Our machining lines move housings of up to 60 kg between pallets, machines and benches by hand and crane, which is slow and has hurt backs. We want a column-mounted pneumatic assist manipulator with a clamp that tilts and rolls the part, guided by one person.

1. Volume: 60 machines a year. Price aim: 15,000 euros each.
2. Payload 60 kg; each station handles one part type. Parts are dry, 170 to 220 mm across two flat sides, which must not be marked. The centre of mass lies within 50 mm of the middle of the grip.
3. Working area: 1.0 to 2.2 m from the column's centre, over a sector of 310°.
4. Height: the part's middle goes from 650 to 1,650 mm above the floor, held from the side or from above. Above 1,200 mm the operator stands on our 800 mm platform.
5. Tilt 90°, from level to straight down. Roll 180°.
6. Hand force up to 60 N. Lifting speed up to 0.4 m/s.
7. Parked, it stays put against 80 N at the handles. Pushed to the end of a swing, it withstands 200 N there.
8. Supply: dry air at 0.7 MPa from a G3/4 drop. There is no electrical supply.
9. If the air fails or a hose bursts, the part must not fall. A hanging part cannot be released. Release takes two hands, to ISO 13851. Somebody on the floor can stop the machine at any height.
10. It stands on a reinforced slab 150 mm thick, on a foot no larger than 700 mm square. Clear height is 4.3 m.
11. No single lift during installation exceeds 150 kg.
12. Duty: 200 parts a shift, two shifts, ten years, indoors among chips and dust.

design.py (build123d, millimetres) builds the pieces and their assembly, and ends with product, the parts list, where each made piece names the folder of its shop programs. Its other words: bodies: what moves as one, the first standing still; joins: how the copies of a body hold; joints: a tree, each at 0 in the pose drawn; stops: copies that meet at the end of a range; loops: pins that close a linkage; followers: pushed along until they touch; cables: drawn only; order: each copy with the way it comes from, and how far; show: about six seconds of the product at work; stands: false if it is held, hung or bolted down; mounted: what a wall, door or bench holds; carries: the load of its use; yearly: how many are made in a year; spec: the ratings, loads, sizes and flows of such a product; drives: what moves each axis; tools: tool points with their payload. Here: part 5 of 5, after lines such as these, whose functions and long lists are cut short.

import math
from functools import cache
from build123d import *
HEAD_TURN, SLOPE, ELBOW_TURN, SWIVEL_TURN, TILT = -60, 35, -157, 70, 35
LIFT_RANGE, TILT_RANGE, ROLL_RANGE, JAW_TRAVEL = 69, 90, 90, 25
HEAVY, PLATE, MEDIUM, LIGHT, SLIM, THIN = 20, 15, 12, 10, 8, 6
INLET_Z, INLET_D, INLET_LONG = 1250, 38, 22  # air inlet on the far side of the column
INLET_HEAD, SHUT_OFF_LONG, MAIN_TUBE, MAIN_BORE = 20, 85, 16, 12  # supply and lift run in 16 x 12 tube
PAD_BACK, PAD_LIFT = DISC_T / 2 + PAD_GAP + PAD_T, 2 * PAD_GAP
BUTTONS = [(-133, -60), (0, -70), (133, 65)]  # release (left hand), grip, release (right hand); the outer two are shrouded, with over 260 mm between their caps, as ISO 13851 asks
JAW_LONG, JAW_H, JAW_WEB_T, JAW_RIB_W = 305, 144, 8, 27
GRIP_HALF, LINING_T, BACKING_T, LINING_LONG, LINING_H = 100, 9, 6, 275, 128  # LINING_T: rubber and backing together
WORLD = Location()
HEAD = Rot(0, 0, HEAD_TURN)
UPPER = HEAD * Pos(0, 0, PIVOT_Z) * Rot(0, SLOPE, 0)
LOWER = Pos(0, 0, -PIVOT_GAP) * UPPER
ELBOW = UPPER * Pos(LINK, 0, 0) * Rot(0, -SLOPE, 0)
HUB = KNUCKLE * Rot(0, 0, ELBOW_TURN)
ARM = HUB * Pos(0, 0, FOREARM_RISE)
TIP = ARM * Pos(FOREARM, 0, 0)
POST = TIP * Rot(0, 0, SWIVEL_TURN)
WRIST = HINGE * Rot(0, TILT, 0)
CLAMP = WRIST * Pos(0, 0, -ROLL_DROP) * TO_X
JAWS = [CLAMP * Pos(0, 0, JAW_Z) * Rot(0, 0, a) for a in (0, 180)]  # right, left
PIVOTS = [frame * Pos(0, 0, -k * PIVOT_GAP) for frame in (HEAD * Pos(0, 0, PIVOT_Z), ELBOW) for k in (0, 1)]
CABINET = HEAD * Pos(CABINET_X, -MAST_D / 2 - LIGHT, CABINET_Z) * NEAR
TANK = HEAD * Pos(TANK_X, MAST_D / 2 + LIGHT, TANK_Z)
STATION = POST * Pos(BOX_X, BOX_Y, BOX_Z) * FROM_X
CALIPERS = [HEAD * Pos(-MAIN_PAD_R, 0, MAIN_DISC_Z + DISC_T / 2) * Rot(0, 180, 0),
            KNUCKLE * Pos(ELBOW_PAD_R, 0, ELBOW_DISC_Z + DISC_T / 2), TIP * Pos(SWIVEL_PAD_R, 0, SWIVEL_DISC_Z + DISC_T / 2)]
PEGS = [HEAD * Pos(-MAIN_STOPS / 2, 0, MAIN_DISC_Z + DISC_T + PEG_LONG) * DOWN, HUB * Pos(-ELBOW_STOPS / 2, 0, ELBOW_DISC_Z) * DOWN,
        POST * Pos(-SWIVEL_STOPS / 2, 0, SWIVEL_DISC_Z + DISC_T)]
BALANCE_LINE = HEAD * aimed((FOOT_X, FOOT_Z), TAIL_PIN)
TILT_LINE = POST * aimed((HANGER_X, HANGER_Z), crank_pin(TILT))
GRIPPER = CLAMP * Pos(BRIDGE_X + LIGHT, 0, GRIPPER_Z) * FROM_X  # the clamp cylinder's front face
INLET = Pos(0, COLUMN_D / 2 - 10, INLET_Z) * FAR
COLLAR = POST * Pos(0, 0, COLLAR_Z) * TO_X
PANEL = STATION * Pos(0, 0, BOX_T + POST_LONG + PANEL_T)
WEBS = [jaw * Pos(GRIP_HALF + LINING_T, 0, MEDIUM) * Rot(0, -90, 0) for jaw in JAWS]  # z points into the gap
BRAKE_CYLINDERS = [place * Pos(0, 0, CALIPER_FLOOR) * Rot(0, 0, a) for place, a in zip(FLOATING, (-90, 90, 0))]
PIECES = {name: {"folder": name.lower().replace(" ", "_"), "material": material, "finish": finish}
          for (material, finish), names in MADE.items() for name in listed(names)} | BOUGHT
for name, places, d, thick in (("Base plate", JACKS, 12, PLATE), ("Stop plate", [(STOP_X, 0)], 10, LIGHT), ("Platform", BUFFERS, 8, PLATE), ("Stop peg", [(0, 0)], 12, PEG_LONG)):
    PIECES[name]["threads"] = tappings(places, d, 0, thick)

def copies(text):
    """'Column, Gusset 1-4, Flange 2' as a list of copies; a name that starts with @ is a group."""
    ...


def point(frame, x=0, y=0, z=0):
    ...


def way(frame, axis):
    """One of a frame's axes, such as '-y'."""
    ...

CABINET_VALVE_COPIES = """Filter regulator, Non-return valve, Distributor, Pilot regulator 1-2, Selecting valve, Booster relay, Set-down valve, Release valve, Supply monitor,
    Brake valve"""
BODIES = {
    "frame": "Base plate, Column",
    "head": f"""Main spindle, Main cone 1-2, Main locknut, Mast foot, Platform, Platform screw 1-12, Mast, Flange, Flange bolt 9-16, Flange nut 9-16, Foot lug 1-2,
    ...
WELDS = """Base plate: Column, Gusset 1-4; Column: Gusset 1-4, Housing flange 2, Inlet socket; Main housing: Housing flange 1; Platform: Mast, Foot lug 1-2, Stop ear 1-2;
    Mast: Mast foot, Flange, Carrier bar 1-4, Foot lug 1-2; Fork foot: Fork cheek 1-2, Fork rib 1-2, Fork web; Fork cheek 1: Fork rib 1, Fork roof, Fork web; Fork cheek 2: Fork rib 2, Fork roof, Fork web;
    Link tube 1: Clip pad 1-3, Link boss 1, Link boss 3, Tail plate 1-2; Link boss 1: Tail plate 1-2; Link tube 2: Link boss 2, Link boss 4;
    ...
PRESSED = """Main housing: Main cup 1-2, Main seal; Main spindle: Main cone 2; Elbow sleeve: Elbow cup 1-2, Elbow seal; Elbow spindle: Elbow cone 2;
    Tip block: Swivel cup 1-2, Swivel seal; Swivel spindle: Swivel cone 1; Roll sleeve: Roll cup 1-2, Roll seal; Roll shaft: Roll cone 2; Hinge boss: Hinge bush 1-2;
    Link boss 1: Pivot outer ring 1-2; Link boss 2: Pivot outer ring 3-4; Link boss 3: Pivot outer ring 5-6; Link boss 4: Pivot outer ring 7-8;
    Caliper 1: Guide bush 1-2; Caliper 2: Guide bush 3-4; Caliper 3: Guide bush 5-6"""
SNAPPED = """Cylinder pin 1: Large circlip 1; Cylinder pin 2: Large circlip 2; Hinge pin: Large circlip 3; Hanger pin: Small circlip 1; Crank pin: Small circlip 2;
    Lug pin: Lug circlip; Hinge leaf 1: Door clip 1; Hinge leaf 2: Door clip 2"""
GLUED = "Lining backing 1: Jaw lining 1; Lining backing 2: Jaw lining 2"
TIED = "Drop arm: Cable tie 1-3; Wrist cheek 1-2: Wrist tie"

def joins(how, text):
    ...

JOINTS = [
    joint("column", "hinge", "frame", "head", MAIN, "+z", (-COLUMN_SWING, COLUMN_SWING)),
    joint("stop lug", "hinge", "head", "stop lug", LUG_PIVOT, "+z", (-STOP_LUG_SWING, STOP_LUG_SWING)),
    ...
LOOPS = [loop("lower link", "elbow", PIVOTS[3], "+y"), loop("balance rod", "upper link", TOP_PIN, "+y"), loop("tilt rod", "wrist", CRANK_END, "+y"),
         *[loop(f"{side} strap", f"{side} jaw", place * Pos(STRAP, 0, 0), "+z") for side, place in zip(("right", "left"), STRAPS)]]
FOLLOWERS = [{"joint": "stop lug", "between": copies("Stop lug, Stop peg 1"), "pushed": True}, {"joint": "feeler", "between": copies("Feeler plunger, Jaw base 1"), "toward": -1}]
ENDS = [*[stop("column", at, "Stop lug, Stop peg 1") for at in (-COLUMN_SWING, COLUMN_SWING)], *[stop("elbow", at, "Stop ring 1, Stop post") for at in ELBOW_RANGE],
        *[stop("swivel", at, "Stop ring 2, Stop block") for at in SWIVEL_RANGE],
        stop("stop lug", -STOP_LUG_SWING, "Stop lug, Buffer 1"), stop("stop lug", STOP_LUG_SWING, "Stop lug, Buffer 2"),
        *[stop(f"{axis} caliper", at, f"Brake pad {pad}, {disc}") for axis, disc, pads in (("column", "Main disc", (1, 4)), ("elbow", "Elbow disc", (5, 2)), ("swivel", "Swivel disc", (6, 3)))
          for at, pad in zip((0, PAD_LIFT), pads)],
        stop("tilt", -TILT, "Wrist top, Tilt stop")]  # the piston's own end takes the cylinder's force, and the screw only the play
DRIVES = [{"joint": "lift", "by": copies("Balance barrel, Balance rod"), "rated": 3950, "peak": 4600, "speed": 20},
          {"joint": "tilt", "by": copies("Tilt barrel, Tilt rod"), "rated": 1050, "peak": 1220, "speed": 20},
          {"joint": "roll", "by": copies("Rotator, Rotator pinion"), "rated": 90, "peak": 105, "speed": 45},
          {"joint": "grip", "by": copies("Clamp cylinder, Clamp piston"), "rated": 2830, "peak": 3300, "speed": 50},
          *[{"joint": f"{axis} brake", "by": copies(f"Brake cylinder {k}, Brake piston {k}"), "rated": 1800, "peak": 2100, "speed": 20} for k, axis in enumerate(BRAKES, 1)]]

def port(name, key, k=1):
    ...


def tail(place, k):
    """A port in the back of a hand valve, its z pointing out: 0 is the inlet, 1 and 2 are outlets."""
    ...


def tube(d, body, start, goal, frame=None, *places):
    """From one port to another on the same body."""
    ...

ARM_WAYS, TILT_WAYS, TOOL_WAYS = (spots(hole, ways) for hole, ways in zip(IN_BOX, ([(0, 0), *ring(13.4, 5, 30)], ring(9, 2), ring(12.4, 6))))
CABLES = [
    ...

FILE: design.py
    # 'unload': both release buttons in series, or 'jaws empty'
    tube(4, "drop arm", tail(BUTTONS[0], 2), tail(BUTTONS[2], 0), STATION, (-51, -44, 20), (-13, -39, 25), (45, -44, 19), (90, -36, 20), (101, 5, 26), (116, 52, 20)),
    tube(4, "drop arm", tail(BUTTONS[2], 2), port("Shuttle valve", "release"), STATION, (127, 49, 17)),
    tube(4, "drop arm", TOOL_WAYS[0], port("Shuttle valve", "empty"), STATION, (97, -80, 27), (128, -48, 12)),
    tube(4, "drop arm", port("Shuttle valve", "out"), ARM_WAYS[5], STATION, (53, -31, 13), (-3, -76, 17), (-52, -85, 27)),
]


def put(text, frame=None, axis="+z", travel=60):
    return {"put": copies(text), **({"from": way(frame, axis), "travel": travel} if frame else {})}


def singly(text, *how):
    return [put(" ".join(name.rsplit("-", 1)), *how) for name in copies(text)]


def slid(text, frame, *moves):
    """Several straight moves, from its place outward."""
    return {"put": copies(text), "path": [[round(far * v, 4) for v in way(frame, axis)] for axis, far in moves]}


def group(name, *steps):
    return {"group": name, "steps": list(steps)}


def ring_bearing(k, frame):
    return put(f"Pivot outer ring {k}, Pivot inner ring {k}", frame, "-y" if k % 2 else "+y", 40)


def pivot(k, caps, screws):
    """Shims, pin and caps of link pivot k; screws are the numbers of its first and last cap screw."""
    frame, (first, last) = PIVOTS[k - 1], screws
    middle = (first + last) // 2
    return [put(f"Shim {2 * k - 1}-{2 * k}", frame, "-x", 160), put(f"Pivot pin {k}", frame, "-y", 200), put(caps[0], frame, "-y", 30), put(caps[1], frame, "+y", 30),
            put(f"Cap screw {first}-{middle}", frame, "-y", 40), put(f"Cap screw {middle + 1}-{last}", frame, "+y", 40)]


def brake(k, posts, side):
    """It is built up with its posts in it, and then slid over the disc's rim."""
    frame, cylinder = CALIPERS[k - 1], BRAKE_CYLINDERS[k - 1]
    return [group(f"cylinder of brake {k}", put(f"Brake cylinder {k}, Brake piston {k}"), put(f"Small elbow {k}", cylinder, "+x", 30), put(f"Brake pad {k}", frame, "+z", 20),
                  put(f"Pad screw {k}", frame, "+z", 30)),
            group(f"brake {k}", put(f"Caliper {k}"), put(f"Guide bush {2 * k - 1}-{2 * k}", frame, "+z", 45), put(f"Brake pad {k + 3}", frame, "-z"), put(f"Pad screw {k + 3}", frame, "-z"),
                  put(f"@cylinder of brake {k}", frame, "-z", 30), put(f"Brake screw {4 * k - 3}-{4 * k}", frame, "-z"), put(posts, frame, side)),
            put(f"@brake {k}", frame, "+x", 220)]


def buffered_peg(k, frame):
    return group(f"peg {k}", put(f"Stop peg {k}"), put(f"Stop ring {k - 1}", frame, "-z", 30))


def jaw_weldment(k, *more):
    frame = JAWS[k - 1]
    return group(f"jaw {k}", put(f"Jaw base {k}"), put(f"Jaw web {k}", frame), put(f"Jaw rib {2 * k - 1}-{2 * k}", frame, "+x"), put(f"Jaw cross {k}", frame, "+x"), put(f"Jaw tip {k}", frame), *more)


ORDER = [
    group("column", put("Base plate"), put("Column", WORLD), *[put(f"Gusset {k + 1}", Rot(0, 0, 45 + 90 * k), "+x", 350) for k in range(4)],
          put("Housing flange 2", WORLD), put("Inlet socket", WORLD, "+y")),
    put("@column"), put("Anchor 1-8", WORLD, "+z", 80), put("Jack nut 1-4", WORLD), put("Jack screw 1-4", WORLD), put("Air inlet", WORLD, "+y"), put("Shut-off valve", WORLD, "+y"),
    group("main shaft", put("Main spindle"), put("Main cone 2", HEAD, "-z", 320)),
    group("main swivel", put("Main housing"), put("Housing flange 1", HEAD, "-z", 150), put("Main cup 1", HEAD, "-z"), put("Main cup 2", HEAD, "+z", 80),
          put("@main shaft", HEAD, "+z", 350), put("Main cone 1", HEAD, "-z", 80), put("Main locknut", HEAD, "-z"), put("Main seal", HEAD, "+z", 130), put("Grease nipple", HEAD, "+y", 30)),
    put("@main swivel", HEAD, "+z", 160), put("Flange bolt 1-8", HEAD), put("Flange nut 1-4", HEAD, "-z", 30), put("Flange nut 5-8", HEAD, "-z", 30),
    group("main disc", put("Main disc"), put("Stop peg 1", HEAD), put("Stop screw 1", HEAD, "-z")), put("@main disc", HEAD, "+z", 120), put("Disc screw 1-8", HEAD),
    group("head", put("Mast"), put("Mast foot", HEAD, "-z"), put("Platform", HEAD, "-z", 120), put("Flange", HEAD), put("Foot lug 1-2", HEAD), put("Stop ear 1-2", HEAD, "-z"),
          put("Carrier bar 1-2", HEAD, "-y"), put("Carrier bar 3-4", HEAD, "+y"),
          put("Buffer 1-2", HEAD, "-z"), put("Stop lug", HEAD, "-z"), put("Lug pin", HEAD, "+x"), put("Lug shim", HEAD, "-x", 12), put("Lug circlip", HEAD, "-x", 12)),
    put("@head", HEAD, "+z", 120), put("Platform screw 1-12", HEAD, "+z", 680),
    *brake(1, "Guide post 1-2", "-z"), put("Brake block", HEAD, "-x", 220), put("Platform brake screw 1-2", HEAD, "+z", 100),
    group("fork", put("Fork foot"), put("Fork web", HEAD), put("Fork cheek 1", HEAD, "-y"), put("Fork cheek 2", HEAD, "+y"), put("Fork rib 1", HEAD, "-y", 80),
          put("Fork rib 2", HEAD, "+y", 80), put("Fork roof", HEAD)),
    put("@fork", HEAD), put("Flange bolt 9-16", HEAD), put("Flange nut 9-12", HEAD, "-z", 30), put("Flange nut 13-16", HEAD, "-z", 30),
    group("lower link", put("Link tube 2"), put("Link boss 2", LOWER, "-x"), put("Link boss 4", LOWER, "+x"), *[ring_bearing(k, LOWER) for k in (3, 4, 7, 8)]),
    put("@lower link", LOWER, "+x", 260), *pivot(2, ("Pivot cap 3", "Pivot cap 4"), (9, 16)), put("Conduit clip 7", HEAD, "-y"), put("Clip screw 7", HEAD, "-y"),
    group("upper link", put("Link tube 1"), put("Clip pad 1-3", UPPER), put("Link boss 1", UPPER, "-x"), put("Link boss 3", UPPER, "+x"), put("Tail plate 1", UPPER, "-y"), put("Tail plate 2", UPPER, "+y"),
          *[ring_bearing(k, UPPER) for k in (1, 2, 5, 6)], put("Conduit clip 1-3", UPPER), put("Clip screw 1-3", UPPER)),
    put("@upper link", UPPER, "+x", 620), *pivot(1, ("Pivot cap 1", "Pivot cap 2"), (1, 8)),
    group("balance cylinder", put("Balance caps, Balance barrel, Balance rod"), put("Balance nut", BALANCE_LINE, "+z", 80), put("Balance eye", BALANCE_LINE),
          put("Silencer, Rupture valve", BALANCE_LINE, "+x", 30), put("Lift valve", BALANCE_LINE, "+x", 30)),
    put("@balance cylinder", HEAD, "-x", 250), put("Tail spacer 1-2", HEAD, "-x", 100), put("Cylinder pin 1-2", HEAD, "-y", 130),
    put("Large pin shim 1-2", HEAD, "+y", 30), put("Large circlip 1-2", HEAD, "+y", 30),
    group("elbow shaft", put("Elbow spindle"), put("Elbow cone 2", ELBOW, "-z", 180)),
    group("elbow", put("Elbow sleeve"), put("Elbow deck 1", ELBOW, "-z"), put("Elbow deck 2", ELBOW), put("Elbow end 1", ELBOW, "-x"), put("Elbow end 2", ELBOW, "+x"),
          put("Elbow cheek 1", ELBOW, "-y"), put("Elbow cheek 2", ELBOW, "+y"), put("Brake shelf", ELBOW, "+x"), put("Stop post", ELBOW),
          put("Elbow cup 1", ELBOW, "-z"), put("Elbow cup 2", ELBOW), put("@elbow shaft", ELBOW, "+z", 220), put("Elbow seal", ELBOW), put("Elbow cone 1", ELBOW, "-z", 80),
          put("Grease shield", ELBOW, "-z"), put("Elbow locknut", ELBOW, "-z")),
    put("@elbow", ELBOW, "+x", 160), *pivot(3, ("Pivot cover 1", "Pivot cover 2"), (25, 30)), *pivot(4, ("Pivot cap 5", "Pivot cap 6"), (17, 24)),
    buffered_peg(2, PEGS[1]), group("elbow disc", put("Elbow disc"), put("Elbow hub", HUB), put("@peg 2", HUB, "-z", 30), put("Elbow stop screw", HUB)),
    put("@elbow disc", HUB), put("Hub screw 1-6", HUB), *brake(2, "Guide post 3-4", "-z"), put("Shelf screw 1-2", ELBOW, "-z"),
    group("swivel shaft", put("Swivel spindle"), put("Swivel seal", ARM, "+z", 130), put("Swivel cone 1", ARM, "+z", 110)),
    group("forearm", put("Forearm"), put("Clip pad 4-6", ARM), put("Root flange", ARM, "-z"), put("Nose side 1-2", ARM, "-x", 100), put("Nose strip", ARM, "-x", 100), put("Root rib 1, Root rib 3", ARM, "-y", 100),
          put("Root rib 2, Root rib 4", ARM, "+y", 100), put("Tip block", ARM, "+x"), put("Brake tongue", ARM, "-z"), put("Stop block", ARM, "-z"),
          put("Swivel cup 1", ARM, "-z"), put("Swivel cup 2", ARM), put("@swivel shaft", ARM, "-z", 140), put("Swivel cone 2", ARM),
          put("Swivel locknut", ARM), put("Tip lid", ARM), put("Lid screw 1-4", ARM), put("Conduit clip 4-6", ARM), put("Clip screw 4-6", ARM)),
    put("@forearm", ARM), put("Root washer 1-6", ARM), put("Root screw 1-6", ARM),
    group("drop arm", put("Drop arm"), put("Drop flange", POST), put("Hinge boss", POST, "-y", 140), put("Hanger lug 1-2", POST, "-x"), put("Stop plate", POST, "+x"),
          put("Stop rib 1-2", POST, "-z", 80), put("Hinge bush 1", POST, "-y"), put("Hinge bush 2", POST, "+y"), put("Stop nut", POST), put("Tilt stop", POST)),
    buffered_peg(3, PEGS[2]), group("swivel disc", put("Swivel disc"), put("@peg 3", POST, "+z", 30), put("Stop screw 2", POST, "-z", 40)),
    put("@swivel disc", POST, "-z"), put("@drop arm", POST, "-z", 40), *singly("Drop screw 1-4", POST, "-z"),
    *brake(3, "Tongue post 1-2", "+z"), put("Tongue screw 1-2", TIP),
    group("tilt cylinder", put("Tilt caps, Tilt barrel, Tilt rod"), put("Tilt nut", TILT_LINE, "+z", 80), put("Tilt eye", TILT_LINE), put("Blocking valve 1-2", TILT_LINE, "+x", 30)),
    put("@tilt cylinder", POST, "-x", 150), put("Hanger pin", POST, "+y", 110), put("Small pin shim 1", POST, "-y", 30), put("Small circlip 1", POST, "-y", 30),
    group("wrist", put("Roll sleeve"), put("Wrist front", CLAMP, "+z", 80), put("Rotator mount", CLAMP, "-z"), put("Wrist top", WRIST), put("Wrist cheek 1", WRIST, "-y"),
          put("Wrist cheek 2", WRIST, "+y"), put("Crank 1", WRIST, "-y"), put("Crank 2", WRIST, "+y"),
          put("Roll cup 1", CLAMP, "-z"), put("Roll cup 2", CLAMP),
          group("clamp frame", put("Clamp back"), put("Clamp bridge", CLAMP), put("Clamp tie 1", CLAMP, "-y"), put("Clamp tie 2", CLAMP, "+y"),
                put("Roll shaft", CLAMP, "-z"), put("Roll screw 1-6", CLAMP, "-z"), put("Roll seal", CLAMP, "-z", 190), put("Roll cone 2", CLAMP, "-z", 180)),
          put("@clamp frame", CLAMP, "+z", 220), put("Roll cone 1", CLAMP, "-z", 120), put("Roll locknut", CLAMP, "-z", 120), put("Key", CLAMP, "+y", 20),
          group("roll drive", put("Rotator, Rotator pinion"), put("Union, Union rotor", CLAMP, "-z"), put("Union screw 1-4", CLAMP, "-z"), put("Flow control 1-2", CLAMP, "+y", 30)),
          slid("@roll drive", CLAMP, ("-z", 53), ("-y", 200)), slid("Rotator screw 1-2", CLAMP, ("+z", 30), ("-x", 150)), slid("Rotator screw 3-4", CLAMP, ("+z", 30), ("+x", 150))),
    put("@wrist", POST, "-z", 120), put("Crank spacer 1-2, Hinge shim 1-2", WRIST, "-x", 100), put("Hinge pin, Crank pin", POST, "+y", 210),
    put("Large pin shim 3, Small pin shim 2", POST, "-y", 30), put("Large circlip 3, Small circlip 2", POST, "-y", 30),
    put("Rail 1-2", CLAMP, "+z", 130), put("Rail screw 1-12", CLAMP, "+z", 150), put("Carriage 1-2", CLAMP, "+x", 150), put("Carriage 3-4", CLAMP, "-x", 150),
    group("clamp cylinder", put("Clamp cylinder, Clamp piston"), put("Clamp check valve, Grip sensor", GRIPPER, "+x", 30), put("Flow control 3", GRIPPER, "+x", 30)),
    put("@clamp cylinder", CLAMP, "+x", 200), put("Gripper screw 1-4", CLAMP, "-x", 200), put("Clamp front", CLAMP), put("Front screw 1-7", CLAMP),
    put("Feeler valve, Feeler plunger", CLAMP), put("Feeler screw 1-2", CLAMP), put("Rocker", CLAMP), put("Rocker journal", CLAMP), put("Rocker screw", CLAMP), put("Riser 1-4", CLAMP),
    jaw_weldment(1), put("@jaw 1", CLAMP), put("Jaw screw 1-8", CLAMP, "+z", 420),
    put("Push rod", CLAMP, "-x", 150), jaw_weldment(2, put("Pull lug", CLAMP, "-z")), put("@jaw 2", CLAMP, "+z", 120), put("Jaw screw 9-16", CLAMP, "+z", 420), put("Pull screw", CLAMP, "-x", 120),
    put("Strap 1-2", CLAMP, "+z", 330), put("Strap journal 1-4", CLAMP, "+z", 330), put("Strap screw 1-4", CLAMP, "+z", 330),
    *[group(f"lining {k}", put(f"Lining backing {k}"), put(f"Jaw lining {k}", web, "+z", 20)) for k, web in enumerate(WEBS, 1)],
    put("@lining 1", CLAMP, "-x", 30), put("Lining screw 1-6", CLAMP, "-x", 30), put("@lining 2", CLAMP, "+x", 30), put("Lining screw 7-12", CLAMP, "+x", 30),
    group("button panel", put("Button panel"), put("Push button, Release button 1-2, Selector 1-3, Stop button", PANEL), put("Button nut 1-7", PANEL, "-z")),
    group("control station", put("Collar back"), put("Collar bar 1-2", COLLAR), put("Bracket cross", COLLAR, "-z"), put("Bracket leg", COLLAR, "-z"), put("Bracket pad", COLLAR, "-z"),
          put("Control box", STATION), put("Box end 1", STATION, "-y"), put("Box end 2", STATION, "+y"), put("Handle 1-2", STATION),
          put("Handle screw 1, Handle screw 3", STATION, "-y"), put("Handle screw 2, Handle screw 4", STATION, "+y"), put("Post 1-4, Valve island, Signal distributor, Shuttle valve", STATION, "+z", 100),
          put("Post screw 1-4, Valve screw 23-28, Box grommet 1-3, Signal grommet", STATION, "-z", 30), put("@button panel", STATION), put("Post screw 5-8", STATION, "+z", 30)),
    slid("@control station", POST, ("-x", 100), ("+y", 300)), put("Collar front", COLLAR), put("Collar screw 1-4", COLLAR), {"put": copies("Cable tie 1-3, Wrist tie"), "in_place": "tied"},
    group("receiver", put("Receiver"), put("Receiver elbow", TANK, "-x", 30), put("Drain cock", TANK, "-z", 30), put("Safety valve", TANK * Rot(0, 0, 52), "+x", 30)),
    put("@receiver", HEAD, "+y"), put("Tank screw 1-4", HEAD, "+y", 40), put("Mast grommet", HEAD, "-y", 20),
    group("cabinet", put("Cabinet"), put("Keeper", CABINET), put("Hinge leaf 1-2", CABINET, "-x", 30),
          put("Conduit gland", CABINET, "+y", 30), put("Gland nut", CABINET, "-y", 20), put("Cabinet grommet 1, Pilot grommet", CABINET, "+y", 20), put("Cabinet grommet 2", CABINET, "-y", 20),
          put("Cabinet grommet 3-4", CABINET, "-z", 20), put(CABINET_VALVE_COPIES, CABINET, "+z", 200), put("Valve screw 1-22", CABINET, "-z", 30)),
    put("@cabinet", CABINET), put("Carrier screw 1-4", CABINET, "+z", 200),
    group("door", put("Door"), put("Door leaf 1-2", CABINET, "-x", 30), put("Lock barrel, Lock plug", CABINET), put("Lock nut", CABINET, "-z"),
          put("Lock tongue", CABINET, "-z", 30), put("Lock screw", CABINET, "-z", 30)),
    put("@door", CABINET, "+y", 35), put("Door clip 1-2", CABINET, "-z", 15),
]

SHOW = [{"move": {"column": 15, "lift": 35, "elbow": 75, "swivel": -50, "grip": -JAW_TRAVEL}, "seconds": 1.4},
        {"move": {"lift": 10, "tilt": TILT_RANGE - TILT}, "seconds": 0.9},
        {"move": {"grip": 15}, "seconds": 0.4},
        {"move": {"lift": 42, "tilt": -TILT, "elbow": 120}, "seconds": 1.3},
        {"move": {"column": -70, "elbow": 190, "swivel": -110, "roll": ROLL_RANGE, "lift": 30}, "seconds": 1.8},
        {"move": {"grip": -JAW_TRAVEL, "column caliper": PAD_LIFT, "column brake": PAD_LIFT, "elbow brake": PAD_LIFT, "swivel brake": PAD_LIFT}, "seconds": 0.4}]

PAYLOAD = 60
GRIP_POINT = point(JAWS[0], 0, 0, MEDIUM + JAW_LONG - LINING_LONG / 2)
product = {
    "name": "Column-mounted pneumatic assist manipulator with a tilting clamp",
    "yearly": 60,
    "pieces": PIECES,
    "bodies": {name: copies(text) for name, text in BODIES.items()},
    "joins": joins("weld", WELDS) + joins("press", PRESSED) + joins("snap", SNAPPED) + joins("glue", GLUED) + joins("tie", TIED),
    "joints": JOINTS,
    "loops": LOOPS,
    "stops": ENDS,
    "followers": FOLLOWERS,
    "drives": DRIVES,
    "tools": [{"on": "Clamp front-1", "at": GRIP_POINT, "payload_kg": PAYLOAD}],
    "cables": CABLES,
    "order": ORDER,
    "show": SHOW,
    "carries": [{"on": copies("Jaw web 1-2"), "newtons": round(9.81 * PAYLOAD)}],
    "stands": False,
    "mounted": copies("Base plate, Anchor 1-8"),
    "spec": {"grams": 420000,
             "flows": [{"of": "air", "bar": 7, "in": point(INLET, 0, 0, INLET_LONG + INLET_HEAD + SHUT_OFF_LONG - 2), "out": point(INLET, 0, 0, -10), "bore": MAIN_BORE}]},  # only the inlet: beyond it the air runs in hoses
}
